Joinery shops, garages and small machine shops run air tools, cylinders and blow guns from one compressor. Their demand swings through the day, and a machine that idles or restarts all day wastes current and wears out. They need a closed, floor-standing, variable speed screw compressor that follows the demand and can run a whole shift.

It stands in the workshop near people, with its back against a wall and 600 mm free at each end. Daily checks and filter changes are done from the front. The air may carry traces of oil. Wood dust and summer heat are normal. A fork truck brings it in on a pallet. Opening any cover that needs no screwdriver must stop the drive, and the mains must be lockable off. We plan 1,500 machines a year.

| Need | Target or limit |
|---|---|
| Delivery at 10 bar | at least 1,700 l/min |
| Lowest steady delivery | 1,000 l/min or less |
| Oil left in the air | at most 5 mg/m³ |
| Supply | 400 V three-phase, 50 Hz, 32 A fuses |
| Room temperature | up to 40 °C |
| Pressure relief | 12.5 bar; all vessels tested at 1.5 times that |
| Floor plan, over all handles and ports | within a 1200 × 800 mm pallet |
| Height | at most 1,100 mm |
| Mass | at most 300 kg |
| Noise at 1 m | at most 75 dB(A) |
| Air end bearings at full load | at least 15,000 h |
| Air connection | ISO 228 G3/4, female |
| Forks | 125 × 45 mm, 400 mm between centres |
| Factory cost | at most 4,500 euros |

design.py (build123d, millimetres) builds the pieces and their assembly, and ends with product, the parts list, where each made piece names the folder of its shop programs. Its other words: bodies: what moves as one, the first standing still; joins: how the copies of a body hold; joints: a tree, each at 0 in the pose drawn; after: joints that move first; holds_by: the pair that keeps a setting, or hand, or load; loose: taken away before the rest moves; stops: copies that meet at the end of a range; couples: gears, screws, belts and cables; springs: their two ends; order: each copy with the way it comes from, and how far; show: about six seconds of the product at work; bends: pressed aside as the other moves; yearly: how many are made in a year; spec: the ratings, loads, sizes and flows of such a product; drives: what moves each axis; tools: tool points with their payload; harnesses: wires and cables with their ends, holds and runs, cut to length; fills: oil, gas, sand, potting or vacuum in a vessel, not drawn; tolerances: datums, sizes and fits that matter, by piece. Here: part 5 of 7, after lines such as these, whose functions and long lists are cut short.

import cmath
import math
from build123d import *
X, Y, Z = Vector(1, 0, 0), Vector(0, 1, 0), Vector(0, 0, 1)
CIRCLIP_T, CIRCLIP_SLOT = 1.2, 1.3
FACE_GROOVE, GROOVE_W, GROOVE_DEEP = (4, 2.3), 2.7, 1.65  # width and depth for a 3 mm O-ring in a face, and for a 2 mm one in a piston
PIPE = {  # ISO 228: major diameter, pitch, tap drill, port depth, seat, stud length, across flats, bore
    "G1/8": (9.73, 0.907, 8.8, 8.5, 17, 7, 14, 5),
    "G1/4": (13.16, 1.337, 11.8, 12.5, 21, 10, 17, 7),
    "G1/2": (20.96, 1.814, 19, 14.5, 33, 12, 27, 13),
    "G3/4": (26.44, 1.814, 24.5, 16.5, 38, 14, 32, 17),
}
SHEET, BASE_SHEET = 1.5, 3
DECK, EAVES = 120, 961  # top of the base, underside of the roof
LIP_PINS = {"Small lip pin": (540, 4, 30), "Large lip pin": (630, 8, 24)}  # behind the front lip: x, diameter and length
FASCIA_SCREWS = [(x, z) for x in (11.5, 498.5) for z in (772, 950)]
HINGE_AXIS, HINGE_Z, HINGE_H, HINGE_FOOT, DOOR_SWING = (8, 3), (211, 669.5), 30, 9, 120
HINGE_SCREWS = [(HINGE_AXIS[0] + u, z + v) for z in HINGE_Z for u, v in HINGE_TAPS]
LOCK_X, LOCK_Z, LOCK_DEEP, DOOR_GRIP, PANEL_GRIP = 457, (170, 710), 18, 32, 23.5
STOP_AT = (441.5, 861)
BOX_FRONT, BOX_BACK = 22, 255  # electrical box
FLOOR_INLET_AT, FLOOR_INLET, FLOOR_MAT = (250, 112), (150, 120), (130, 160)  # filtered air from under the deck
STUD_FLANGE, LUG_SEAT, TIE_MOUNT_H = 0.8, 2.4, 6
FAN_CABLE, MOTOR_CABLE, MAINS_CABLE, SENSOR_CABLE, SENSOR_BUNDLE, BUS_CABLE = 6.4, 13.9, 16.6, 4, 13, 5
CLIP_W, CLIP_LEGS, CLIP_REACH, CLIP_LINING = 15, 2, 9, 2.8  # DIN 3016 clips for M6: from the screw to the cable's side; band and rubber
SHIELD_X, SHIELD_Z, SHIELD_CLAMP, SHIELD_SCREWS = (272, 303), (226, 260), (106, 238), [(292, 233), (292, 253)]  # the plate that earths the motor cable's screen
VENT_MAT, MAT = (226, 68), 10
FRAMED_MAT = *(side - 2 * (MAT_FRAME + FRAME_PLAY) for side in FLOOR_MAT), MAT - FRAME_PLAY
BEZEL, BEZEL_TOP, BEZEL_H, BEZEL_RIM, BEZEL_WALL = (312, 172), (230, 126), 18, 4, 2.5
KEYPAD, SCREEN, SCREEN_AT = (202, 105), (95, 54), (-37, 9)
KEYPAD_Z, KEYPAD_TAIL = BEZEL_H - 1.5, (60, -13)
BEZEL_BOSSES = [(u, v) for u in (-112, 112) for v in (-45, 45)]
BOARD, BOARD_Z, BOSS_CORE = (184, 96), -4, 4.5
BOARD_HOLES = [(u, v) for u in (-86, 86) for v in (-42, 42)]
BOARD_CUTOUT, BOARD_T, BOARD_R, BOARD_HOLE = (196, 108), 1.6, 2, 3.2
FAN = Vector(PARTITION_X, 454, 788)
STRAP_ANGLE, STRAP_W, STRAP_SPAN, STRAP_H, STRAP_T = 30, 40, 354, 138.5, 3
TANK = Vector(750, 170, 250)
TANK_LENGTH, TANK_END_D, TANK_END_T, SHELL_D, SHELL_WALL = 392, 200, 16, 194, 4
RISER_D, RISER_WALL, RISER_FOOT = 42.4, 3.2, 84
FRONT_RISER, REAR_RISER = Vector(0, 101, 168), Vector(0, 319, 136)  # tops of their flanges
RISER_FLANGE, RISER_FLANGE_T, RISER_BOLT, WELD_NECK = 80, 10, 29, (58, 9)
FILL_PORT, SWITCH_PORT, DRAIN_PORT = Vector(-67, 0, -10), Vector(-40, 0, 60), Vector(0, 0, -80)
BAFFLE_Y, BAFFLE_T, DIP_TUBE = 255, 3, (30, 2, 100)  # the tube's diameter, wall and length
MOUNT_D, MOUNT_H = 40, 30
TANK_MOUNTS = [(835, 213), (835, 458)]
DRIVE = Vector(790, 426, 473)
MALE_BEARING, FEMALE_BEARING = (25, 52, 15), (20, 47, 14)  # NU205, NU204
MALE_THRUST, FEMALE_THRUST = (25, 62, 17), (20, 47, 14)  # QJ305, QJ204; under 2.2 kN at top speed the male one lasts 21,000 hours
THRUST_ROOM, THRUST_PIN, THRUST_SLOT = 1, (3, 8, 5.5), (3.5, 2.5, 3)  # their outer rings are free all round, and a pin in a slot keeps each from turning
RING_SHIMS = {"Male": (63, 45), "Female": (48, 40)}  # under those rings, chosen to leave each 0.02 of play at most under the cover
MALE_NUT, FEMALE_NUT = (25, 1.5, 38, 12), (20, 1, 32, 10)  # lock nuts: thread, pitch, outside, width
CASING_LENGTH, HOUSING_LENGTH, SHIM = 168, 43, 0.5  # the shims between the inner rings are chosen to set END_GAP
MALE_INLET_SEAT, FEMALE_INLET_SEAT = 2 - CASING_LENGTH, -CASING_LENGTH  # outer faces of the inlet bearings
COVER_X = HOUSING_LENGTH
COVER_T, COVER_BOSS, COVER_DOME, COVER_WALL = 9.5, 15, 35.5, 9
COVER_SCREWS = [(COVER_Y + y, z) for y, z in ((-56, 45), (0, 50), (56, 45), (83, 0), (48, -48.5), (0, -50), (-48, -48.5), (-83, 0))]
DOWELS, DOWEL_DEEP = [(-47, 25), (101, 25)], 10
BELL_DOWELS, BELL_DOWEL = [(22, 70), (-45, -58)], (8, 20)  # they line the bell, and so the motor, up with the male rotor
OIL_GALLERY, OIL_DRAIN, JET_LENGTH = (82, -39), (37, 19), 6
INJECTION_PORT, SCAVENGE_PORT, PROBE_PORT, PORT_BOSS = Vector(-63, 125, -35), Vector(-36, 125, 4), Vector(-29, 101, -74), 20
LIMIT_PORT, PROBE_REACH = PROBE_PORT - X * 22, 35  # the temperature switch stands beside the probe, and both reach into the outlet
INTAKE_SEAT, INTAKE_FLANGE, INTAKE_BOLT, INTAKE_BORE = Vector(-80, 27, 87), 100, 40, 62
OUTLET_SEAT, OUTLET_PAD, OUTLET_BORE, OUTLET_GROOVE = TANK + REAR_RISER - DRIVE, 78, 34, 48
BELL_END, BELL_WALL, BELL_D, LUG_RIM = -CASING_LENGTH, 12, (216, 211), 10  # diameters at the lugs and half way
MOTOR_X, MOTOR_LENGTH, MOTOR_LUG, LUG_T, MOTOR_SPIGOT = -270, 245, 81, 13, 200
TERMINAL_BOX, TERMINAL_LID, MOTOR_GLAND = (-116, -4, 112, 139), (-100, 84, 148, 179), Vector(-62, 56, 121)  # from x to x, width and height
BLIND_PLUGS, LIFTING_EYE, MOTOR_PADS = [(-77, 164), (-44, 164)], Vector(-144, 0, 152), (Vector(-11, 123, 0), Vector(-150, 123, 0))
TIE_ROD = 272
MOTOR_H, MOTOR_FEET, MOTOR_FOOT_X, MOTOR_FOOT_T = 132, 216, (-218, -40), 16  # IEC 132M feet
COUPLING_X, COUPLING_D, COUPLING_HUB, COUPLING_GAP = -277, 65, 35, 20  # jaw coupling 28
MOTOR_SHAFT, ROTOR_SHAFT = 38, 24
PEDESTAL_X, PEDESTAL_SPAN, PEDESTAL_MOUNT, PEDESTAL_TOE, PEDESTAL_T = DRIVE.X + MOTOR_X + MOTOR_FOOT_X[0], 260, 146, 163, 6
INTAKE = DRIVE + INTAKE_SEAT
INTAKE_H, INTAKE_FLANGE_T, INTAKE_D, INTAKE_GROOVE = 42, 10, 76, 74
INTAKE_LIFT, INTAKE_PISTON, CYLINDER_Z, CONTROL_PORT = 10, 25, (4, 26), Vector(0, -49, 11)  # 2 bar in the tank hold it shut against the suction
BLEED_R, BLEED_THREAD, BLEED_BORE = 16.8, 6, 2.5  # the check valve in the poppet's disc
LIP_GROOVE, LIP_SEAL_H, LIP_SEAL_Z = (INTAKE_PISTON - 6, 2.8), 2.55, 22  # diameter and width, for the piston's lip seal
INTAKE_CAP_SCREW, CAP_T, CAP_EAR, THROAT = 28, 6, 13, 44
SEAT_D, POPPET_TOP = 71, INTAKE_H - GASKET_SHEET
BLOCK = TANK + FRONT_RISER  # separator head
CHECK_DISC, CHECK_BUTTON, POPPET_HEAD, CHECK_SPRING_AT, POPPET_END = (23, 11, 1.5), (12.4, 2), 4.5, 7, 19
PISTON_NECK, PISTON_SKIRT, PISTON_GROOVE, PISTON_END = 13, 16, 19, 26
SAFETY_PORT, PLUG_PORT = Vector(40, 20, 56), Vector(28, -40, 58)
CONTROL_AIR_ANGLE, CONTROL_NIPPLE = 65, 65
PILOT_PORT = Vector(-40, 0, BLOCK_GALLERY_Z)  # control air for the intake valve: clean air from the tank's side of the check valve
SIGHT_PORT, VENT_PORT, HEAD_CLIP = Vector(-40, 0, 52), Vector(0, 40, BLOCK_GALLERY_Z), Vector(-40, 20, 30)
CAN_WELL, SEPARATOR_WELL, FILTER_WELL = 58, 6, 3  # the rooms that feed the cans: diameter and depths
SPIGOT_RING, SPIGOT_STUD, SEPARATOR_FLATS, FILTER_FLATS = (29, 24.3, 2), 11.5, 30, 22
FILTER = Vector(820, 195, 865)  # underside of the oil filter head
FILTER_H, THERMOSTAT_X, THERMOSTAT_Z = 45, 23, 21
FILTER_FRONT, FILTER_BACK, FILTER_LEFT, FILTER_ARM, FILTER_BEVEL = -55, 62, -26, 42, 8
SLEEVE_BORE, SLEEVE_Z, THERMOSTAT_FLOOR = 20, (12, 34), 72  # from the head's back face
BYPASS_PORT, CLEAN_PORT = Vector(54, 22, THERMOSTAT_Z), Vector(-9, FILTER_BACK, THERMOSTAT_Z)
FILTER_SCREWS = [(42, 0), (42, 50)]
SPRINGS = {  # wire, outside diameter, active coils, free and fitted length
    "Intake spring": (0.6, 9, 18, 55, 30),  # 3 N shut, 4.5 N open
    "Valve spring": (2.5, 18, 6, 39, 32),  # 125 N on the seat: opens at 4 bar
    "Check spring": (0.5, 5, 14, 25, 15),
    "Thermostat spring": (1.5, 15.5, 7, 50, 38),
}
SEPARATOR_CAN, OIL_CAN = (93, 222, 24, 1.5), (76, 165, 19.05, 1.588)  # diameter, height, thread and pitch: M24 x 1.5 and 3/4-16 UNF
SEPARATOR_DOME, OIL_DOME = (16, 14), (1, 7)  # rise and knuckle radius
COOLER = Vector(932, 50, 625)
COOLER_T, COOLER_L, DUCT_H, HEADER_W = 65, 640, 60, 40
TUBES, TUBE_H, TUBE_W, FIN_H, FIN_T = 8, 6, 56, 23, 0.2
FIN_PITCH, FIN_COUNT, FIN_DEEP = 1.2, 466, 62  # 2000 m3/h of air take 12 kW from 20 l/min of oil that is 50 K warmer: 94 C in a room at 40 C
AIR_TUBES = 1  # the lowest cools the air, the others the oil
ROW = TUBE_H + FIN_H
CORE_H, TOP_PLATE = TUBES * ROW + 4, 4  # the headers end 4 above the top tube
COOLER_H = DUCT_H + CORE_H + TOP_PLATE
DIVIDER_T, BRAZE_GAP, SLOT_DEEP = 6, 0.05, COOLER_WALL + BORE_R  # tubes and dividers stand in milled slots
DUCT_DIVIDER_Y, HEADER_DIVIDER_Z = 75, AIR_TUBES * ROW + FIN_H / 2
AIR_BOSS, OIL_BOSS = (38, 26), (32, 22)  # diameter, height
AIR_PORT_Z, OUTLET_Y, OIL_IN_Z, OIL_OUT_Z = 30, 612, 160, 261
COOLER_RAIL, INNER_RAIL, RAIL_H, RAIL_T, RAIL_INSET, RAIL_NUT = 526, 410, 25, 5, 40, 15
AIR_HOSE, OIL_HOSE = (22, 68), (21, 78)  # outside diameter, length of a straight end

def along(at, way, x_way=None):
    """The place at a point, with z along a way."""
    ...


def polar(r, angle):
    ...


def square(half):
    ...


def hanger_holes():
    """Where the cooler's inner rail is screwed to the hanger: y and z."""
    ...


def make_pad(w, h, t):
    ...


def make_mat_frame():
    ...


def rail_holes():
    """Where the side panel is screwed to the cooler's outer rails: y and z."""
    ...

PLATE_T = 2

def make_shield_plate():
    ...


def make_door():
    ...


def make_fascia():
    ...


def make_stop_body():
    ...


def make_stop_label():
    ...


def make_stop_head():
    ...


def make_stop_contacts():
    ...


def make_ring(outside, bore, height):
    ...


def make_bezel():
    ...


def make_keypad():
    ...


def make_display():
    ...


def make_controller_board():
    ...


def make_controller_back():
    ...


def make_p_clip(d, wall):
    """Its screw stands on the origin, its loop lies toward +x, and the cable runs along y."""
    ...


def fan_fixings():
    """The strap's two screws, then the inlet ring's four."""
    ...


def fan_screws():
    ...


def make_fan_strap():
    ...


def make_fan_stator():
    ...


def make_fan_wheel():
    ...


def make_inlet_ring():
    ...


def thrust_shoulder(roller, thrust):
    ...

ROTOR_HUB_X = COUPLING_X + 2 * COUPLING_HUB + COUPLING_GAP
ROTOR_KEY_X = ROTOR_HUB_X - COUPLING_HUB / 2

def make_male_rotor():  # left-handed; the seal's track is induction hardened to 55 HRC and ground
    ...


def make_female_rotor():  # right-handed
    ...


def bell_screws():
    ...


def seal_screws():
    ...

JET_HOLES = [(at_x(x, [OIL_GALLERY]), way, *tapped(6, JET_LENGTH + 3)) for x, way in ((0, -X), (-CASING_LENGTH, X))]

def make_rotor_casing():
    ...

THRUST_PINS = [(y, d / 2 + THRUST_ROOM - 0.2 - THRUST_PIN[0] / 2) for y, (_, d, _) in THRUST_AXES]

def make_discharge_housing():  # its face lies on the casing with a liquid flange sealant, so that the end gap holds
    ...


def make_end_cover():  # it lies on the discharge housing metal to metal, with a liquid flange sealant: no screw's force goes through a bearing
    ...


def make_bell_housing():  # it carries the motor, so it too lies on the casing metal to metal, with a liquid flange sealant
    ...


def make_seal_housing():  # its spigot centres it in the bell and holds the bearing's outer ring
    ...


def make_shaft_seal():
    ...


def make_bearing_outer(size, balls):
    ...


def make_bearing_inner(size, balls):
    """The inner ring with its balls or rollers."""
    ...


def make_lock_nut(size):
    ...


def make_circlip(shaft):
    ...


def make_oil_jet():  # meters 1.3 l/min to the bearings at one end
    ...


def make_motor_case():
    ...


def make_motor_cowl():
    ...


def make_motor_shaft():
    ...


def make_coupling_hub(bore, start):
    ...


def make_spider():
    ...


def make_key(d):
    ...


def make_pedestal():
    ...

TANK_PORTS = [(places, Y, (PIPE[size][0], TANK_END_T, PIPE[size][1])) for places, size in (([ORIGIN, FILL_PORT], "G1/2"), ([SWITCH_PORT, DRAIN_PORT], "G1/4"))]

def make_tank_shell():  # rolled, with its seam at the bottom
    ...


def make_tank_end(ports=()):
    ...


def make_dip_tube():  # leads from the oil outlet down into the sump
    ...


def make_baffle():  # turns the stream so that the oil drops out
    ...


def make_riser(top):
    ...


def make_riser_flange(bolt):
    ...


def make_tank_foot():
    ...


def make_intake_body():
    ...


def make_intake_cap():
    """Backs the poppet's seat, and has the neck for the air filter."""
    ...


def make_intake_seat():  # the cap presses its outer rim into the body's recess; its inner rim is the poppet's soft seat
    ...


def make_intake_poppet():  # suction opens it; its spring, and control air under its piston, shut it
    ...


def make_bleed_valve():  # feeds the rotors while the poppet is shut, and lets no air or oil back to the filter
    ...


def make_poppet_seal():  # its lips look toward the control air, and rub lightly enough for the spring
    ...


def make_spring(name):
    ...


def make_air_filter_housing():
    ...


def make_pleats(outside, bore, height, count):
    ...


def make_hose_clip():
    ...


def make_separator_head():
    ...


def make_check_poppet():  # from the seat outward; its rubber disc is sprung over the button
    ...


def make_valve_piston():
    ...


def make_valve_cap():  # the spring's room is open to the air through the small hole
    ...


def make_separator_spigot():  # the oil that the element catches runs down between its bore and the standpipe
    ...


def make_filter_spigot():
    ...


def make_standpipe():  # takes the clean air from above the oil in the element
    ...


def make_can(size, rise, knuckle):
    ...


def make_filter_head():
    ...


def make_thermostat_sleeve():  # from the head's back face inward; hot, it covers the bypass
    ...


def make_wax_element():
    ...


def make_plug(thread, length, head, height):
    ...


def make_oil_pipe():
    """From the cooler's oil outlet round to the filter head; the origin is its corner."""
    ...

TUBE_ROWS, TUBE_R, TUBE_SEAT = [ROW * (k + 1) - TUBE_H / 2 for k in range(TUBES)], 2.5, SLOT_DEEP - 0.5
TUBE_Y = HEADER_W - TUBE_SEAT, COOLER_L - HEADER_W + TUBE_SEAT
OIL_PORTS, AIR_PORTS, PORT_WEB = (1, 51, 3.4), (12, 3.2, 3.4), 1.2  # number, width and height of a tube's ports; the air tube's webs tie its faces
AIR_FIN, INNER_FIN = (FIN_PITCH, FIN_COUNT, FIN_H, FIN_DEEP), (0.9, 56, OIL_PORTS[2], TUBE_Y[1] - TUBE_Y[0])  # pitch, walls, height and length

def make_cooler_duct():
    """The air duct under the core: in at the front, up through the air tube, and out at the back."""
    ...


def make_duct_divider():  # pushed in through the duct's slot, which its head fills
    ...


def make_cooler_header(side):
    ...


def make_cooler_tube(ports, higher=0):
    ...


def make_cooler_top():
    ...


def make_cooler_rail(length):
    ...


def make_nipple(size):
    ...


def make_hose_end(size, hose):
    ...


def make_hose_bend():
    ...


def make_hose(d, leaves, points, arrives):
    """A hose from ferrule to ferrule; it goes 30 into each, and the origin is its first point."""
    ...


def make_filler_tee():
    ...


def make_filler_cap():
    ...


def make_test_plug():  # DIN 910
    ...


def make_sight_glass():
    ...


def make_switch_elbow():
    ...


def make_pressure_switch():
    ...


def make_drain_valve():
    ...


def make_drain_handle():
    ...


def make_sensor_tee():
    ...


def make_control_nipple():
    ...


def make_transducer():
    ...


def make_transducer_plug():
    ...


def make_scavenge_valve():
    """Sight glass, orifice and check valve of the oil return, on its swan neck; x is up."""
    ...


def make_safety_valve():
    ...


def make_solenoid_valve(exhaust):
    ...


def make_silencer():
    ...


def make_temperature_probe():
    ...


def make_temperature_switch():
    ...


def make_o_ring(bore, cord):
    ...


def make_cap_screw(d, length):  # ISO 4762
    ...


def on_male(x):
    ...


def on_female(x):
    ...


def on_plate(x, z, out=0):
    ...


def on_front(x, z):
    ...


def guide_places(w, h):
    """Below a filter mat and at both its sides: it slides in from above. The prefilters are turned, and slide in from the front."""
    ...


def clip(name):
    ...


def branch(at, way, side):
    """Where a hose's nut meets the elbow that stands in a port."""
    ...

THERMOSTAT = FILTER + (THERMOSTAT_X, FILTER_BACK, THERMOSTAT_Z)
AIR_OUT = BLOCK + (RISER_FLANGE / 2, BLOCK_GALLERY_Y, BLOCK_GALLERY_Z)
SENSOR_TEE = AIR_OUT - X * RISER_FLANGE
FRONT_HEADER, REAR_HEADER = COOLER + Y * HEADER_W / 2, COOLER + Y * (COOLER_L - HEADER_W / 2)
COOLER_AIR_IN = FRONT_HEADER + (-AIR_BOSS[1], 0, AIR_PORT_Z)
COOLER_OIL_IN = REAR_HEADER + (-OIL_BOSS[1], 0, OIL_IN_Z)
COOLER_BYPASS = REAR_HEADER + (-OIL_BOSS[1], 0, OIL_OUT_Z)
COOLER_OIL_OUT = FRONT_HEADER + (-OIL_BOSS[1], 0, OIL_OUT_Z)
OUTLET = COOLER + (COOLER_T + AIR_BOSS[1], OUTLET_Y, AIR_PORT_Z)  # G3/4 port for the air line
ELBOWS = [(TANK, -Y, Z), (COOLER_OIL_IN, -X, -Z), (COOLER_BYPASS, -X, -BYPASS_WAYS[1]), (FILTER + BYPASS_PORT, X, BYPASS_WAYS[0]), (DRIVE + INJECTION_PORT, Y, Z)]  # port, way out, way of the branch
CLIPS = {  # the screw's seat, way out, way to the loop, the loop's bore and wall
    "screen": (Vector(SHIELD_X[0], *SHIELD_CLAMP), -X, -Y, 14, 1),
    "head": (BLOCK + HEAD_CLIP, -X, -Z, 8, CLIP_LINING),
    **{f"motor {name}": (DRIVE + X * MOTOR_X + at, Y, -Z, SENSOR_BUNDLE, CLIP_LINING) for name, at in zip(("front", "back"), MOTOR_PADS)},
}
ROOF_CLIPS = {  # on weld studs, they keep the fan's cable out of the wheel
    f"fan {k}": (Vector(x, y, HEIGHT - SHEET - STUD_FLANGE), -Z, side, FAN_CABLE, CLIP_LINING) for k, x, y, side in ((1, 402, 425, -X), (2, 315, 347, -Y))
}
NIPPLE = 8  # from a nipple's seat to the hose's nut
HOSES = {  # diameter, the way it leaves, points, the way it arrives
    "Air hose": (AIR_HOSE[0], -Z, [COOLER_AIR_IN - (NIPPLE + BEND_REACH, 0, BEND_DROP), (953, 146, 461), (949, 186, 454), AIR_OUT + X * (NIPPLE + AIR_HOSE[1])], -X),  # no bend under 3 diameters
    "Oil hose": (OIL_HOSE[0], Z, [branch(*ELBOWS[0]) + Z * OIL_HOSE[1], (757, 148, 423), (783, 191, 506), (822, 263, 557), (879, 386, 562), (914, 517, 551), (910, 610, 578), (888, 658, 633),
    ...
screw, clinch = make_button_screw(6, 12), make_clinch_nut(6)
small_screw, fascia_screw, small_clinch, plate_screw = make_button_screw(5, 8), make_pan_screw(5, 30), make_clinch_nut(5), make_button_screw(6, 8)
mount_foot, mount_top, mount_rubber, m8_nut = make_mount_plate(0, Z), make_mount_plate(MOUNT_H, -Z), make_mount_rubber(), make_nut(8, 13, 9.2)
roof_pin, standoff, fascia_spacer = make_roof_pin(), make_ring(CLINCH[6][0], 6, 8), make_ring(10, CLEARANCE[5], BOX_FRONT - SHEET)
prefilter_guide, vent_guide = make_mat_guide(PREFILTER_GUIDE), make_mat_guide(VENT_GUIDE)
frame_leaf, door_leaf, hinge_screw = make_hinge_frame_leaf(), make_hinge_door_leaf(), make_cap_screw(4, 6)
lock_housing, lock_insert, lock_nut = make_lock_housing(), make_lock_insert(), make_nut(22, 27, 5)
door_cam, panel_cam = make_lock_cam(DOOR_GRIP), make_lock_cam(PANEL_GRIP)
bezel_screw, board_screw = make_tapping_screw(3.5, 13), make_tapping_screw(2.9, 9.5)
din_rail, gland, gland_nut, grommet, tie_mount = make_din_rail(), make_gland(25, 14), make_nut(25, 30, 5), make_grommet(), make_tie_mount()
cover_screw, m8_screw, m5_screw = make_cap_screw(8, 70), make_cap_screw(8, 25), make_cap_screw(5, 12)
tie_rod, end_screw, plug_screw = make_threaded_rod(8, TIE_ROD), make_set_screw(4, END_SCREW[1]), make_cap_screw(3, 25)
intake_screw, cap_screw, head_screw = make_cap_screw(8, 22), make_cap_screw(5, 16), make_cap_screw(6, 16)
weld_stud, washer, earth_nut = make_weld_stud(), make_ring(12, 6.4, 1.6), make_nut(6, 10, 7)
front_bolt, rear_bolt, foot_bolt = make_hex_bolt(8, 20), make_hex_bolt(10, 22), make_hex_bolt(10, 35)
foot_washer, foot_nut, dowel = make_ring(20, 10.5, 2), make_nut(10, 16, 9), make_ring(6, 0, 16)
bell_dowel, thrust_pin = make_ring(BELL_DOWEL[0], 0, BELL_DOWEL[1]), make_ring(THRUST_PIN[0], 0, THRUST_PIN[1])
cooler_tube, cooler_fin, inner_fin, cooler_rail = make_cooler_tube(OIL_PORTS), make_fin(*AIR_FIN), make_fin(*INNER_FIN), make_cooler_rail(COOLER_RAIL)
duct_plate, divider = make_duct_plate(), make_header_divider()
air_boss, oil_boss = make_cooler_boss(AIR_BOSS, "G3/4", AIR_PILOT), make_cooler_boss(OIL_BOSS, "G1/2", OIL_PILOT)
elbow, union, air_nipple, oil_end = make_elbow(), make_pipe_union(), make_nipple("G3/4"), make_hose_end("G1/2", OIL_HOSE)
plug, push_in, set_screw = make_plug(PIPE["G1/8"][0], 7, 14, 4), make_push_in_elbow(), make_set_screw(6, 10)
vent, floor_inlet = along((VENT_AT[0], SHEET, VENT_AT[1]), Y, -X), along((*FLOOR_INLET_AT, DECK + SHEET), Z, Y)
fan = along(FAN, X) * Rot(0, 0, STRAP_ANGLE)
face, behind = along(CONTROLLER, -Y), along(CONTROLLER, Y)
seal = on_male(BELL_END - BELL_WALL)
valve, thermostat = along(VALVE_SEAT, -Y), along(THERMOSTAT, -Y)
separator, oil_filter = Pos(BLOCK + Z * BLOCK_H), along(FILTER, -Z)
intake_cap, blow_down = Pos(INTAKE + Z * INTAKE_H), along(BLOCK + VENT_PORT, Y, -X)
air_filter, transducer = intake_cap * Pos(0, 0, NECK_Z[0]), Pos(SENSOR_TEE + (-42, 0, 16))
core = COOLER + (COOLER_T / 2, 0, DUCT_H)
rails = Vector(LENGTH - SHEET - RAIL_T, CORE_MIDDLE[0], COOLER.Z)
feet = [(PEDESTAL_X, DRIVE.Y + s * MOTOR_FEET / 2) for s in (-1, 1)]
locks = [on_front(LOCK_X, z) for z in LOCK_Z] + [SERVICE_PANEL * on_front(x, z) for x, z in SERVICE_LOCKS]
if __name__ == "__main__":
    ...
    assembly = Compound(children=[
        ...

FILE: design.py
        Location() * make_shield_plate(),  # Shield plate-1
        *[on_plate(x, z, PLATE_T) * small_screw for x, z in SHIELD_SCREWS],  # Shield screw
        along((SHIELD_X[0] + PLATE_T, *SHIELD_CLAMP), X) * clinch,  # Shield nut-1
        clip("screen") * make_p_clip(*CLIPS["screen"][3:]),  # Shield clamp-1
        clip("head") * make_p_clip(*CLIPS["head"][3:]),  # Small clip-1
        *[clip(name) * make_p_clip(*CLIPS[name][3:]) for name in ("motor front", "motor back")],  # Large clip
        *[clip(name) * Pos(0, 0, CLIP_LEGS) * plate_screw for name in CLIPS],  # Clip screw
        *[clip(name) * Pos(0, 0, -STUD_FLANGE) * weld_stud for name in ROOF_CLIPS],  # Clip stud
        *[clip(name) * make_p_clip(FAN_CABLE, CLIP_LINING) for name in ROOF_CLIPS],  # Fan clip
        *[clip(name) * Pos(0, 0, CLIP_LEGS) * earth_nut for name in ROOF_CLIPS],  # Clip nut

        Location() * make_door(),  # Door-1
        *[Pos(*HINGE_AXIS, z) * frame_leaf for z in HINGE_Z],  # Hinge frame leaf
        *[Pos(*HINGE_AXIS, z) * door_leaf for z in HINGE_Z],  # Hinge door leaf
        *[along((x, BOX_FRONT + SHEET, z), Y) * hinge_screw for x, z in HINGE_SCREWS],  # Hinge screw
        *[place * lock_housing for place in locks],  # Lock housing
        *[place * lock_insert for place in locks],  # Lock insert
        *[place * along((0, 0, -SHEET), -Z) * lock_nut for place in locks],  # Lock nut
        *[place * door_cam for place in locks[:2]],  # Door cam
        *[place * panel_cam for place in locks[2:]],  # Panel cam
        *[place * along((0, 0, -LOCK_DEEP - 3.1), -Z) * plate_screw for place in locks],  # Cam screw
        *[vent * place * vent_guide for place in guide_places(*VENT_MAT)],  # Vent guide
        *[floor_inlet * place * vent_guide for place in guide_places(*FLOOR_MAT)],  # Vent guide
        vent * make_pad(*VENT_MAT, MAT),  # Vent mat-1
        floor_inlet * make_mat_frame(),  # Floor mat frame-1
        floor_inlet * make_pad(*FRAMED_MAT),  # Floor mat-1
        Location() * make_fascia(),  # Fascia-1
        *[along((x, SHEET, z), Y) * fascia_spacer for x, z in FASCIA_SCREWS],  # Fascia spacer
        *[on_front(x, z) * fascia_screw for x, z in FASCIA_SCREWS],  # Fascia screw
        *[along((x, BOX_FRONT + SHEET, z), Y) * small_clinch for x, z in FASCIA_SCREWS],  # Fascia nut
        on_front(*STOP_AT) * make_stop_label(),  # Stop label-1
        on_front(*STOP_AT) * Pos(0, 0, 0.5) * make_stop_body(),  # Stop body-1
        on_front(*STOP_AT) * Pos(0, 0, 0.5) * make_stop_head(),  # Stop head-1
        on_front(*STOP_AT) * Pos(0, 0, 0.5) * make_stop_contacts(),  # Stop contacts-1
        face * make_bezel(),  # Bezel-1
        face * Pos(0, 0, KEYPAD_Z) * make_keypad(),  # Keypad-1
        face * Pos(*SCREEN_AT, KEYPAD_Z - BEZEL_WALL) * make_display(),  # Display-1
        behind * Pos(0, 0, -BOARD_Z) * make_controller_board(),  # Controller board-1
        *[behind * Pos(u, v, BOARD_T - BOARD_Z) * board_screw for u, v in BOARD_HOLES],  # Board screw
        behind * Pos(0, 0, SHEET) * make_controller_back(),  # Controller back-1
        *[behind * Pos(u, v, SHEET + 2.5) * bezel_screw for u, v in BEZEL_BOSSES],  # Bezel screw

        fan * Pos(0, 0, -2 * SHEET) * make_inlet_ring(),  # Inlet ring-1
        fan * make_fan_wheel(),  # Fan wheel-1
        fan * make_fan_stator(),  # Fan stator-1
        fan * make_fan_strap(),  # Fan strap-1
        *[fan * Pos(u, v, STRAP_H) * washer for u, v in fan_screws()],  # Fan motor washer
        *[fan * Pos(u, v, STRAP_H + 1.6) * make_cap_screw(6, 14) for u, v in fan_screws()],  # Fan motor screw
        *[along(FAN + (STRAP_T, u, v), X) * screw for u, v in fan_fixings()[:2]],  # Fan screw
        *[along(FAN + (-2 * SHEET, u, v), -X) * screw for u, v in fan_fixings()[2:]],  # Fan screw
        *[along(FAN + (-SHEET, u, v), -X) * clinch for u, v in fan_fixings()[:2]],  # Fan nut
        *[along(FAN + (0, u, v), X) * clinch for u, v in fan_fixings()[2:]],  # Fan nut

        Pos(TANK) * make_tank_shell(),  # Tank shell-1
        Pos(TANK) * make_tank_end(TANK_PORTS),  # Tank front-1
        Pos(TANK + Y * TANK_LENGTH) * Rot(0, 0, 180) * make_tank_end(),  # Tank back-1
        along(TANK + Y * TANK_END_T, Y - Z, -Y - Z) * make_dip_tube(),  # Dip tube-1
        Pos(TANK + Y * BAFFLE_Y) * make_baffle(),  # Baffle-1
        Pos(TANK + (0, FRONT_RISER.Y, RISER_FOOT)) * make_riser(FRONT_RISER),  # Front riser-1
        Pos(TANK + (0, REAR_RISER.Y, RISER_FOOT)) * make_riser(REAR_RISER),  # Rear riser-1
        Pos(TANK + FRONT_RISER) * make_riser_flange(8),  # Front flange-1
        Pos(TANK + REAR_RISER) * make_riser_flange(10),  # Rear flange-1
        *[Pos(TANK.X, y, TANK.Z) * make_tank_foot() for x, y in TANK_MOUNTS],  # Tank foot
        along(TANK + FILL_PORT, -Y, Z) * make_filler_tee(),  # Filler tee-1
        Pos(TANK + FILL_PORT + (0, -20, 28)) * make_filler_cap(),  # Filler cap-1
        along(TANK + FILL_PORT - Y * 50, -Y) * make_sight_glass(),  # Sight glass-1
        along(TANK + SWITCH_PORT, -Y, Z) * make_switch_elbow(),  # Switch elbow-1
        Pos(TANK + SWITCH_PORT + (0, -20, 33)) * make_pressure_switch(),  # Pressure switch-1
        along(TANK + DRAIN_PORT, -Y, Z) * make_drain_valve(),  # Drain valve-1
        along(TANK + DRAIN_PORT, -Y, Z) * make_drain_handle(),  # Drain handle-1

        Pos(DRIVE) * make_rotor_casing(),  # Rotor casing-1
        on_male(0) * make_male_rotor(),  # Male rotor-1
        on_female(0) * make_female_rotor(),  # Female rotor-1
        Pos(DRIVE) * make_discharge_housing(),  # Discharge housing-1
        *[along(DRIVE + (-DOWEL_DEEP, y, z), X) * dowel for y, z in DOWELS],  # Dowel
        *[on_male(x) * make_bearing_outer(MALE_BEARING, False) for x in (MALE_INLET_SEAT, thrust_shoulder(MALE_BEARING, MALE_THRUST))],  # Male roller outer
        *[on_male(x) * make_bearing_inner(MALE_BEARING, False) for x in (MALE_INLET_SEAT, thrust_shoulder(MALE_BEARING, MALE_THRUST))],  # Male roller inner
        *[on_female(x) * make_bearing_outer(FEMALE_BEARING, False) for x in (FEMALE_INLET_SEAT, thrust_shoulder(FEMALE_BEARING, FEMALE_THRUST))],  # Female roller outer
        *[on_female(x) * make_bearing_inner(FEMALE_BEARING, False) for x in (FEMALE_INLET_SEAT, thrust_shoulder(FEMALE_BEARING, FEMALE_THRUST))],  # Female roller inner
        on_male(COVER_X - MALE_THRUST[2]) * make_bearing_outer(MALE_THRUST, True),  # Male thrust outer-1
        on_male(COVER_X - MALE_THRUST[2]) * make_bearing_inner(MALE_THRUST, True),  # Male thrust inner-1
        on_female(COVER_X - FEMALE_THRUST[2]) * make_bearing_outer(FEMALE_THRUST, True),  # Female thrust outer-1
        on_female(COVER_X - FEMALE_THRUST[2]) * make_bearing_inner(FEMALE_THRUST, True),  # Female thrust inner-1
        on_male(COVER_X - MALE_THRUST[2] - SHIM) * make_ring(35, 25.1, SHIM),  # Male shim-1
        on_female(COVER_X - FEMALE_THRUST[2] - SHIM) * make_ring(28, 20.1, SHIM),  # Female shim-1
        on_male(COVER_X - MALE_THRUST[2] - SHIM) * make_ring(*RING_SHIMS["Male"], SHIM),  # Male ring shim-1
        on_female(COVER_X - FEMALE_THRUST[2] - SHIM) * make_ring(*RING_SHIMS["Female"], SHIM),  # Female ring shim-1
        on_male(COVER_X) * make_lock_nut(MALE_NUT),  # Male lock nut-1
        on_female(COVER_X) * make_lock_nut(FEMALE_NUT),  # Female lock nut-1
        on_male(MALE_INLET_SEAT - CIRCLIP_T) * make_circlip(MALE_BEARING[0]),  # Male circlip-1
        on_female(FEMALE_INLET_SEAT - CIRCLIP_T) * make_circlip(FEMALE_BEARING[0]),  # Female circlip-1
        *[along(DRIVE + at + way, -way) * make_oil_jet() for (at,), way, *_ in JET_HOLES],  # Oil jet
        *[along(DRIVE + (COVER_X + THRUST_PIN[2], y, z), -X) * thrust_pin for y, z in THRUST_PINS],  # Thrust pin
        Pos(DRIVE + X * COVER_X) * make_end_cover(),  # End cover-1
        *[along(DRIVE + (COVER_X + COVER_BOSS, y, z), X) * cover_screw for y, z in COVER_SCREWS],  # Cover screw
        Pos(DRIVE) * make_bell_housing(),  # Bell housing-1
        *[along(DRIVE + (BELL_END + DOWEL_DEEP, y, z), -X) * bell_dowel for y, z in BELL_DOWELS],  # Bell dowel
        *[along(DRIVE + (BELL_END - BELL_WALL, y, z), -X) * m8_screw for y, z in bell_screws()],  # Bell screw
        seal * make_seal_housing(),  # Seal housing-1
        seal * Pos(0, 0, 1) * make_shaft_seal(),  # Shaft seal-1
        seal * Pos(0, 0, 4.35) * make_o_ring(48.4, 2),  # Seal housing O-ring-1
        *[along(DRIVE + (BELL_END - BELL_WALL - 5, y, z), -X) * m5_screw for y, z in seal_screws()],  # Seal screw
        Pos(DRIVE + OUTLET_SEAT + Z * 1.15) * make_o_ring(45, 3),  # Outlet O-ring-1
        *[along(TANK + REAR_RISER + (u, v, -RISER_FLANGE_T), -Z) * rear_bolt for u, v in square(RISER_BOLT)],  # Air end bolt
        along(DRIVE + PROBE_PORT, Y) * make_temperature_probe(),  # Temperature probe-1
        along(DRIVE + LIMIT_PORT, Y) * make_temperature_switch(),  # Temperature switch-1

        Pos(DRIVE + X * MOTOR_X) * make_motor_case(),  # Motor case-1
        Pos(DRIVE + X * MOTOR_X) * make_motor_cowl(),  # Motor cowl-1
        on_male(MOTOR_X) * make_motor_shaft(),  # Motor shaft-1
        *[along(DRIVE + (MOTOR_X + LUG_T + 2, y, z), X) * tie_rod for y, z in square(MOTOR_LUG)],  # Tie rod
        *[along(DRIVE + (MOTOR_X - MOTOR_LENGTH, y, z), -X) * m8_nut for y, z in square(MOTOR_LUG)],  # Tie nut
        along(DRIVE + X * MOTOR_X + MOTOR_GLAND, Y) * gland,  # Screen gland-1
        on_male(COUPLING_X) * make_coupling_hub(MOTOR_SHAFT, 0),  # Motor hub-1
        on_male(COUPLING_X + COUPLING_HUB) * make_spider(),  # Spider-1
        on_male(ROTOR_HUB_X) * Rot(180, 0, 0) * make_coupling_hub(ROTOR_SHAFT, 45),  # Rotor hub-1
        on_male(COUPLING_X + COUPLING_HUB / 2) * make_key(MOTOR_SHAFT),  # Motor key-1
        on_male(ROTOR_KEY_X) * make_key(ROTOR_SHAFT),  # Rotor key-1
        *[along(DRIVE + (x, d / 2 + 13, 0), Y) * set_screw for x, d in ((COUPLING_X + COUPLING_HUB / 2, MOTOR_SHAFT), (ROTOR_KEY_X, ROTOR_SHAFT))],  # Hub screw
        Pos(PEDESTAL_X, DRIVE.Y, DECK + MOUNT_H) * make_pedestal(),  # Pedestal-1
        *[Pos(x, y, DRIVE.Z - MOTOR_H + MOTOR_FOOT_T) * foot_washer for x, y in feet],  # Foot washer
        *[Pos(x, y, DRIVE.Z - MOTOR_H + MOTOR_FOOT_T + 2) * foot_bolt for x, y in feet],  # Foot bolt
        *[along((x, y, DRIVE.Z - MOTOR_H - PEDESTAL_T), -Z) * foot_nut for x, y in feet],  # Foot nut

        Pos(INTAKE) * make_intake_body(),  # Intake body-1
        Pos(INTAKE + Z * 1.15) * make_o_ring(71, 3),  # Intake O-ring-1
        *[Pos(INTAKE + (u, v, INTAKE_FLANGE_T)) * intake_screw for u, v in square(INTAKE_BOLT)],  # Intake screw
        Pos(INTAKE) * make_intake_poppet(),  # Intake poppet-1
        Pos(INTAKE + (BLEED_R, 0, POPPET_TOP)) * make_bleed_valve(),  # Bleed valve-1
        Pos(INTAKE + Z * (LIP_SEAL_Z + LIP_GROOVE[1] - LIP_SEAL_H)) * make_poppet_seal(),  # Poppet seal-1
        Pos(INTAKE + Z * CYLINDER_Z[0]) * make_spring("Intake spring"),  # Intake spring-1
        Pos(INTAKE + Z * POPPET_TOP) * make_intake_seat(),  # Intake seat-1
        intake_cap * make_intake_cap(),  # Intake cap-1
        *[intake_cap * Pos(u, v, CAP_T) * cap_screw for u, v in square(INTAKE_CAP_SCREW)],  # Intake cap screw
        along(INTAKE + CONTROL_PORT, -Y, Z) * make_solenoid_valve(True),  # Solenoid valve-1
        air_filter * make_air_filter_housing(),  # Air filter housing-1
        air_filter * Pos(0, 0, 23) * make_pleats(100, 56, 114, 30),  # Air filter element-1
        air_filter * Pos(0, 0, 4) * make_hose_clip(),  # Air filter clip-1

        Pos(BLOCK) * make_separator_head(),  # Separator head-1
        Pos(BLOCK + Z * 1.15) * make_o_ring(62, 3),  # Head O-ring-1
        *[along(BLOCK + (u, v, -RISER_FLANGE_T), -Z) * front_bolt for u, v in square(RISER_BOLT)],  # Head bolt
        valve * make_check_poppet(),  # Check poppet-1
        valve * make_ring(*CHECK_DISC),  # Check disc-1
        valve * Pos(0, 0, CHECK_SPRING_AT) * make_spring("Check spring"),  # Check spring-1
        valve * make_valve_piston(),  # Valve piston-1
        valve * Pos(0, 0, PISTON_END - 7 + GROOVE_W / 2) * make_o_ring(20.35, 2),  # Piston O-ring-1
        valve * Pos(0, 0, PISTON_END) * make_spring("Valve spring"),  # Valve spring-1
        valve * make_valve_cap(),  # Valve cap-1
        separator * make_standpipe(),  # Standpipe-1
        separator * Pos(0, 0, -SEPARATOR_WELL) * make_ring(*SPIGOT_RING),  # Spigot ring-1
        separator * make_separator_spigot(),  # Separator spigot-1
        separator * make_can(SEPARATOR_CAN, *SEPARATOR_DOME),  # Separator can-1
        separator * Pos(0, 0, 18) * make_pleats(74, 28, 180, 24),  # Separator element-1
        separator * make_ring(71, 62, 2.5),  # Separator gasket-1
        along(BLOCK + SAFETY_PORT, X) * make_safety_valve(),  # Safety valve-1
        along(BLOCK + PLUG_PORT, -Y) * plug,  # Plug-1
        along(BLOCK + SIGHT_PORT, -X, Z) * make_scavenge_valve(),  # Scavenge valve-1
        blow_down * make_solenoid_valve(False),  # Blow-down valve-1
        blow_down * along((0, 22, 16), Y) * make_silencer(),  # Silencer-1
        along(SENSOR_TEE, -X, Z) * make_sensor_tee(),  # Sensor tee-1
        transducer * make_transducer(),  # Pressure transducer-1
        transducer * make_transducer_plug(),  # Transducer plug-1
        transducer * Pos(0, 0, 43) * plug_screw,  # Plug screw-1
        along(SENSOR_TEE - X * 54, -X) * plug,  # Plug-2
        along(BLOCK + PILOT_PORT, -X, Z) * make_control_nipple(),  # Control nipple-1
        along(BLOCK + PILOT_PORT - X * CONTROL_NIPPLE, -X, (0, *polar(1, CONTROL_AIR_ANGLE))) * push_in,  # Push-in elbow-1
        along(DRIVE + SCAVENGE_PORT, Y, Z) * push_in,  # Push-in elbow-2

        Pos(FILTER) * make_filter_head(),  # Filter head-1
        *[Pos(FILTER + (u, v, FILTER_H + 3)) * head_screw for u, v in FILTER_SCREWS],  # Filter head screw
        Pos(FILTER + Z * FILTER_H) * make_test_plug(),  # Test plug-1
        thermostat * make_thermostat_sleeve(),  # Thermostat sleeve-1
        thermostat * make_wax_element(),  # Wax element-1
        thermostat * Pos(0, 0, 12) * make_ring(3, 0, 30),  # Wax pin-1
        thermostat * Pos(0, 0, SLEEVE_Z[1]) * make_spring("Thermostat spring"),  # Thermostat spring-1
        along(THERMOSTAT, Y) * make_plug(24, 12, 29, 4),  # Thermostat plug-1
        oil_filter * make_filter_spigot(),  # Filter spigot-1
        oil_filter * make_can(OIL_CAN, *OIL_DOME),  # Oil filter can-1
        oil_filter * Pos(0, 0, 18) * make_pleats(64, 26, 130, 24),  # Oil filter element-1
        oil_filter * make_ring(71, 62, 2.5),  # Oil filter gasket-1
        Pos(THERMOSTAT.X, COOLER_OIL_OUT.Y, COOLER_OIL_OUT.Z) * make_oil_pipe(),  # Oil pipe-1
        along(COOLER_OIL_OUT, -X) * union,  # Pipe union-1
        along(FILTER + (THERMOSTAT_X, FILTER_FRONT, THERMOSTAT_Z), -Y) * union,  # Pipe union-2

        Pos(COOLER) * make_cooler_duct(),  # Cooler duct-1
        *[along(COOLER + (COOLER_T / 2, y, DUCT_H / 2), Y) * duct_plate for y in (0, COOLER_L - DIVIDER_T)],  # Duct plate
        along(COOLER + (0, DUCT_DIVIDER_Y, DUCT_H / 2), Y) * make_duct_divider(),  # Duct divider-1
        Pos(FRONT_HEADER + Z * DUCT_H) * make_cooler_header(1),  # Front header-1
        Pos(REAR_HEADER + Z * DUCT_H) * make_cooler_header(-1),  # Rear header-1
        *[along(at + Z * (DUCT_H + HEADER_DIVIDER_Z), up) * divider for at, up in ((FRONT_HEADER, Z), (REAR_HEADER, -Z))],  # Header divider
        *[Pos(core + Z * z) * make_cooler_tube(AIR_PORTS) for z in TUBE_ROWS[:AIR_TUBES]],  # Air tube
        *[Pos(core + Z * z) * cooler_tube for z in TUBE_ROWS[AIR_TUBES:]],  # Cooler tube
        *[Pos(core + (0, TUBE_Y[0], z - INNER_FIN[2] / 2)) * inner_fin for z in TUBE_ROWS[AIR_TUBES:]],  # Inner fin
        *[Pos(core + (FIN_DEEP / 2, COOLER_L / 2, ROW * k)) * Rot(0, 0, 90) * cooler_fin for k in range(TUBES)],  # Cooler fin

        Pos(COOLER + Z * (DUCT_H + CORE_H)) * make_cooler_top(),  # Cooler top-1
        Pos(rails + Z * COOLER_H) * cooler_rail,  # Cooler rail-1
        Pos(rails) * Rot(180, 0, 0) * cooler_rail,  # Cooler rail-2
        Pos(COOLER + (0, COOLER_L / 2, COOLER_H)) * make_cooler_rail(INNER_RAIL),  # Inner rail-1
        *[along((rails.X, y, z), -X) * clinch for y, z in rail_holes()],  # Cooler nut
        *[along((COOLER.X + RAIL_T, y, z), X) * clinch for y, z in hanger_holes()],  # Cooler nut
        *[along((rails.X + RAIL_T, y, z), X) * screw for y, z in rail_holes()],  # Cooler screw
        *[along((COOLER.X - 3, y, z), -X) * screw for y, z in hanger_holes()],  # Cooler screw
        along(FRONT_HEADER + Z * AIR_PORT_Z, -X) * air_boss,  # Air boss-1
        along(OUTLET - X * AIR_BOSS[1], X) * air_boss,  # Air boss-2
        *[along(at + X * OIL_BOSS[1], -X) * oil_boss for at in (COOLER_OIL_OUT, COOLER_OIL_IN, COOLER_BYPASS)],  # Oil boss

        along(AIR_OUT, X, Z) * air_nipple,  # Air nipple-1
        along(COOLER_AIR_IN, -X) * air_nipple,  # Air nipple-2
        along(AIR_OUT + X * NIPPLE, X, Z) * make_hose_end("G3/4", AIR_HOSE),  # Air hose end-1
        along(COOLER_AIR_IN - X * NIPPLE, -X, -Z) * make_hose_bend(),  # Air hose bend-1
        along(FILTER + CLEAN_PORT, Y, Z) * make_nipple("G1/2"),  # Oil nipple-1
        *[along(*place) * elbow for place in ELBOWS],  # Elbow
        *[along(branch(*place), place[2]) * oil_end for place in ELBOWS[:2]],  # Oil hose end
        *[along(branch(*place), place[2]) * oil_end for place in ELBOWS[2:4]],  # Bypass hose end
        along(branch(*ELBOWS[4]), Z) * oil_end,  # Injection hose end-1
        along(FILTER + CLEAN_PORT + Y * NIPPLE, Y) * oil_end,  # Injection hose end-2
        Pos(HOSES["Air hose"][2][0]) * make_hose(*HOSES["Air hose"]),  # Air hose-1
        Pos(HOSES["Oil hose"][2][0]) * make_hose(*HOSES["Oil hose"]),  # Oil hose-1
        Pos(HOSES["Bypass hose"][2][0]) * make_hose(*HOSES["Bypass hose"]),  # Bypass hose-1
        Pos(HOSES["Injection hose"][2][0]) * make_hose(*HOSES["Injection hose"]),  # Injection hose-1
    ])


# ================================================================ product
PAINT, DARK, CORE = "#424750 paint", "#474745 paint", "#262626 epoxy"


def made(material, finish, *names, **more):
    return {name: {"folder": name.lower().replace(" ", "_"), "material": material, "finish": finish, **more} for name in names}


def standard(what, *names):
    return {name: {"bought": what, "finish": "zinc steel"} for name in names}


def unit(what, material, finish, grams, *threads, **more):
    return {"bought": what, "material": material, "finish": finish, "grams": grams, **({"threads": list(threads)} if threads else {}), **more}


def thread(male, size, start, end):
    """size: a pipe thread's name, or diameter and pitch; start and end: points, or heights on the z axis."""
    d, pitch = PIPE[size][:2] if size in PIPE else size
    start, end = (list(p) if hasattr(p, "__iter__") else [0, 0, p] for p in (start, end))
    return {"male": male, "d": d, "pitch": pitch, "from": start, "to": end}


def stud_thread(size):
    return thread(True, size, 0, -PIPE[size][5])


def fitting(what, grams, *threads):
    return unit(what, "steel", "chrome", grams, *threads)


def copies(name, last, first=1):
    return [f"{name}-{k}" for k in range(first, last + 1)]


def joined(how, host, *guests):
    return [[copy, host, how] for guest in guests for copy in ([guest] if isinstance(guest, str) else guest)]


def put(what, *moves, **more):
    """A step of the order; the moves lead from the copy's place outward."""
    step = {"put": [what] if isinstance(what, str) else what, **more}
    if len(moves) == 1:
        step.update({"from": list(moves[0].normalized()), "travel": moves[0].length})
    elif moves:
        step["path"] = [list(move) for move in moves]
    return step


def spring(name, first, seat, second, way):
    return {"copy": f"{name}-1", "from": [first, seat], "to": [second, seat + way * SPRINGS[name][4]]}


def group(name, *steps):
    return {"group": name, "steps": list(steps)}


MOTOR = "three-phase motor IEC 132, 15 kW 400 V 29 A, 2-pole IE3 IP55, inverter duty to 4800 rpm, with PTC thermistors; compressor build with feet, spigot 200, four tie rods and shaft 38 x 35"
FAN_UNIT = "radial fan 280, backward curved, external rotor motor 400 V 0.5 kW 2700 rpm with thermal cut-out"
BOX_FAN_UNIT = "axial fan 120 x 120 x 38 with brushless motor, 24 V 10 W, 220 m3/h"
INTERLOCK = "safety door switch with angled tongue for hinged doors, 2 NC, 24 V"
MAIN_HANDLE = "red and yellow rotary handle 64 x 64 for three padlocks, 22 mm centre fixing"
INVERTER_UNIT = "frequency inverter 15 kW 400 V 33 A with safe torque off, EMC filter and fan"
MOUNT = "rubber buffer mount 40 x 30 M8, two studs 23 mm"
HINGE = "corner hinge 30 mm with a stop at 120 degrees, one leaf to weld on, one with 2 x M4"
LOCK = "quarter-turn lock 22 mm, square key"
STOP = "emergency stop button 22 mm, 40 mm head, twist release"
DRAIN = "mini ball valve G1/4 PN16 with blanking plug"
SEPARATOR = "spin-on air/oil separator 93 x 212, M24 x 1.5, 2 m3/min, 14 bar"
OIL_FILTER = "spin-on oil filter 76 x 165, 3/4-16 UNF, 14 bar, with bypass valve"
FLOOR_FILTER = "washable panel filter 129 x 159 x 9.5, foam 30 ppi in an aluminium frame"
AIR_FILTER = "air filter with housing, 2.5 m3/min, 50 mm neck"
WAX = "wax thermostat element 70-85 C, stroke 11, 14 at most, M8 x 1"
TRANSDUCER = "pressure transmitter 0-16 bar, 4-20 mA, G1/4, with plug"
AIR_LINE = "hose assembly DN14, G3/4 swivels straight and 90 degrees, 40 bar, 150 C"
OIL_LINES = {name: f"hose assembly DN13 x {length}, 2 x G1/2 swivel, 40 bar, 150 C" for name, length in (("Oil hose", 940), ("Bypass hose", 460), ("Injection hose", 660))}
BEARINGS = {
    "Male roller": ("cylindrical roller bearing NU205, 25 x 52 x 15, 28.6 kN", 55, 75),
    "Female roller": ("cylindrical roller bearing NU204, 20 x 47 x 14, 25.1 kN", 48, 62),
    "Male thrust": ("four-point contact ball bearing QJ305 N2, 25 x 62 x 17, 42.5 kN, axial play 0.03 at most", 115, 125),
    "Female thrust": ("four-point contact ball bearing QJ204 N2, 20 x 47 x 14, 22 kN, axial play 0.03 at most", 50, 60),
}
TOP_SPEED, FAN_SPEED, BOX_FAN_SPEED = 4700, 2700, 3600  # rpm

PIECES = {
    **made("mild steel S235", PAINT, "Base", "Base gusset", "Deck stiffener", "Cooler hanger", "Switch bracket"),
    **made("steel DC01", PAINT, "Roof", "Roof rail", "Rear panel", "Left panel", "Side panel", "Service panel", "Door", "Fascia", "Box wall", "Box floor", "Box ceiling", "Prefilter guide", "Vent guide"),
    **made("steel DC01", "#333436 paint", "Partition"),
    **made("galvanised steel DX51D", "zinc steel", "Mounting plate", "Fan strap"),
    **made("foam", "#3f3e41 foam", "Rear lining", "Side lining", "Service lining"),
    **made("ABS V0", "#2b2b2c plastic", "Bezel", "Controller back"),
    **made("FR4", "green", "Controller board"),
    **made("pressure vessel steel P355", DARK, "Tank shell", "Tank front", "Tank back", "Front riser", "Rear riser"),
    **made("pressure vessel steel P355", "#a9abac paint", "Front flange"),
    **made("pressure vessel steel P355", "#30302f paint", "Rear flange"),
    **made("structural steel S355", DARK, "Tank foot", "Pedestal"),  # S355MC, the grade for tight cold bends
    **made("mild steel S235", "mild steel", "Dip tube", "Baffle"),
    **made("cast iron", "#3d3c3a paint", "Rotor casing", "Discharge housing", "End cover"),
    **made("cast iron", "#8d8c88 paint", "Bell housing", threads=[thread(False, (8, 1.25), (MOTOR_X, y, z), (MOTOR_X + LUG_T, y, z)) for y, z in square(MOTOR_LUG)]),
    **made("steel C45", "ground steel", "Male rotor", threads=[thread(True, MALE_NUT[:2], COVER_X, COVER_X + MALE_NUT[3])]),
    **made("steel C45", "ground steel", "Female rotor", threads=[thread(True, FEMALE_NUT[:2], COVER_X, COVER_X + FEMALE_NUT[3])]),
    **made("rubber FKM", "black rubber", "Intake seat", "Check disc"),
    **made("aluminium 6061-T6", "aluminium", "Seal housing", "Separator head", "Valve cap", "Standpipe", "Filter head", "Cooler rail", "Inner rail"),
    **made("aluminium 6061-T6", "dark grey anodised aluminium", "Intake poppet"),
    **made("aluminium A356", "#3d3c3a paint", "Intake body"),
    **made("aluminium A356", "aluminium", "Intake cap"),
    **made("brass C360", "brass", "Check poppet", "Valve piston", "Thermostat sleeve"),
    **made("free-cutting steel 11SMnPb30", "zinc steel", "Separator spigot", "Filter spigot"),
    **made("mild steel S235", "zinc steel", "Oil pipe"),
    **made("aluminium 6063-T6", CORE, "Cooler duct", "Front header", "Rear header", "Cooler top", "Air tube"),
    **made("aluminium 6063-T6", CORE, "Cooler tube", set=True),
    **made("aluminium 6063-T6", CORE, "Air boss", threads=[thread(False, "G3/4", AIR_BOSS[1], AIR_BOSS[1] - PIPE["G3/4"][3])]),
    **made("aluminium 6063-T6", CORE, "Oil boss", threads=[thread(False, "G1/2", OIL_BOSS[1], OIL_BOSS[1] - PIPE["G1/2"][3])]),
    **made("aluminium 6061-T6", CORE, "Duct plate"),
    **made("aluminium 3003-H14", CORE, "Header divider", "Duct divider"),
    **made("aluminium 3003 brazing sheet", CORE, "Cooler fin"),
    **made("spring steel", "steel", *SPRINGS),
    **made("mild steel S235", PAINT, "Panel tongue"),
    **made("foam", "#3f3e41 foam", "Cooler seal"),
    **made("galvanised steel DX51D", "zinc steel", "Shield plate"),
    **made("aluminium 3003 brazing sheet", "aluminium", "Inner fin"),
    **made("steel DC01", PAINT, "Box transom"),

    **standard("ISO7380 M6x12", "Roof screw", "Deck screw", "Rear screw", "Left screw", "Partition screw", "Fan screw", "Cooler screw"),
    **standard("CLINCH M6", "Base nut", "Deck nut", "Roof nut", "Left panel nut", "Partition nut", "Box nut", "Fan nut", "Cooler nut", "Shield nut"),
    **{name: {"bought": f"ISO2338 {d}x{length}", "finish": "zinc steel"} for name, (_, d, length) in LIP_PINS.items()},
    "Side screw": {"bought": "ISO7380 M6x12", "finish": "blackened steel"},
    **standard("ISO7380 M6x8", "Plate screw", "Cam screw", "Clip screw"),
    **standard("ISO7380 M5x8", "Rail screw", "Inverter screw", "Shield screw"),
    **{name: {"bought": what, "finish": "zinc steel"} for name, what in {
        "Fascia screw": "ISO7045 M5x30", "Fascia nut": "CLINCH M5", "Plate nut": "CLINCH M5", "Plate standoff": "STANDOFF M6x8",
        "Bezel screw": "TAPPING 3.5x13", "Board screw": "TAPPING 2.9x9.5", "Mount nut": "ISO7040 M8", "Dowel": "ISO2338 6x16", "Bell dowel": "ISO2338 8x20", "Thrust pin": "ISO2338 3x8",
        "Cover screw": "ISO4762 M8x70", "Bell screw": "ISO4762 M8x25", "Seal screw": "ISO4762 M5x12", "Hub screw": "ISO4026 M6x10",
        "Tie rod": f"ROD M8x{TIE_ROD}", "Tie nut": "ISO7040 M8", "End screw": "ISO4026 M4x16", "Plug screw": "ISO4762 M3x25",
        "Box fan screw": "ISO4762 M4x50", "Box fan nut": "ISO10511 M4", "Switch screw": "ISO4762 M4x40", "Switch washer": "ISO7089 M4", "Switch nut": "ISO10511 M4",
        "Earth washer": "ISO7089 M6", "Earth nut": "ISO7040 M6", "Clip nut": "ISO7040 M6",
        "Hinge screw": "ISO4762 M4x6", "Fan motor screw": "ISO4762 M6x14", "Fan motor washer": "ISO7089 M6",
        "Intake screw": "ISO4762 M8x22", "Intake cap screw": "ISO4762 M5x16", "Filter head screw": "ISO4762 M6x16",
        "Air end bolt": "ISO4017 M10x22", "Head bolt": "ISO4017 M8x20", "Foot bolt": "ISO4017 M10x35", "Foot washer": "ISO7089 M10",
    }.items()},
    **{name: {"bought": f"ORING {size}", "material": "rubber FKM"} for name, size in {
        "Outlet O-ring": "45x3", "Intake O-ring": "71x3", "Head O-ring": "62x3", "Seal housing O-ring": "48x2", "Piston O-ring": "20x2",
    }.items()},
    **{f"{name} {ring}": unit(what, "bearing steel 100Cr6", "ground steel", grams) for name, (what, *masses) in BEARINGS.items() for ring, grams in zip(("outer", "inner"), masses)},
    "Poppet seal": unit("pneumatic piston lip seal 25 x 19 x 2.55, FKM, 16 bar", "rubber FKM", "black rubber", 0.8),
    "Foot nut": unit("all-metal lock nut ISO 7042 M10", "steel", "zinc steel", 11, thread(False, (10, 1.5), 0, 9)),
    "Male shim": unit("shim ring DIN 988 25 x 35 x 0.5", "steel", "steel", 2),
    "Female shim": unit("shim ring DIN 988 20 x 28 x 0.5", "steel", "steel", 1),
    **{f"{name} ring shim": unit(f"shim ring {bore} x {d} x {SHIM}, from a set in steps of 0.02", "steel", "steel", grams) for (name, (d, bore)), grams in zip(RING_SHIMS.items(), (6, 2))},
    "Male lock nut": unit("precision lock nut M25 x 1.5, 38 x 12, radial screws", "alloy steel 42CrMo4", "blackened steel", 57, thread(False, MALE_NUT[:2], 0, MALE_NUT[3])),
    "Female lock nut": unit("precision lock nut M20 x 1, 32 x 10, radial screws", "alloy steel 42CrMo4", "blackened steel", 35, thread(False, FEMALE_NUT[:2], 0, FEMALE_NUT[3])),
    "Male circlip": unit("shaft circlip DIN 471 25 x 1.2, groove 23.9 x 1.3", "spring steel", "blackened spring steel", 1.8),
    "Female circlip": unit("shaft circlip DIN 471 20 x 1.2, groove 19 x 1.3", "spring steel", "blackened spring steel", 1.3),
    "Oil jet": unit("orifice screw M6 x 6 with a 1.0 mm bore", "brass", "brass", 1, thread(True, (6, 1), 0, -JET_LENGTH)),
    "Spigot ring": unit("flat sealing ring DIN 7603 24 x 29 x 2, copper, for M24", "copper", "copper", 3.5),
    "Silencer": unit("plug-in silencer with a 6 mm stem, sintered bronze", "bronze", "bronze", 12),
    "Shaft seal": unit("rotary shaft seal 25 x 40 x 7, pressure type, FKM", "rubber FKM", "black rubber", 12),
    "Motor case": unit(MOTOR, "aluminium", "aluminium", 49000, thread(False, (25, 1.5), MOTOR_GLAND, MOTOR_GLAND - Y * 12), *[thread(False, (6, 1), at, at - Y * 10) for at in MOTOR_PADS]),
    "Motor cowl": unit(MOTOR, "steel", "#41566b paint", 1500),
    "Motor shaft": unit(MOTOR, "steel", "steel", 16500),
    "Motor hub": unit("jaw coupling hub 28, bore 38 keyed, 160 N m", "steel", "steel", 650, thread(False, (6, 1), (22.3, 0, COUPLING_HUB / 2), (32.5, 0, COUPLING_HUB / 2))),
    "Rotor hub": unit("jaw coupling hub 28, bore 24 keyed, 160 N m", "steel", "steel", 840, thread(False, (6, 1), (15.3, 0, COUPLING_HUB / 2), (32.5, 0, COUPLING_HUB / 2))),
    "Spider": unit("jaw coupling spider 28, 98 Shore A", "polyurethane rubber", "red", 25),
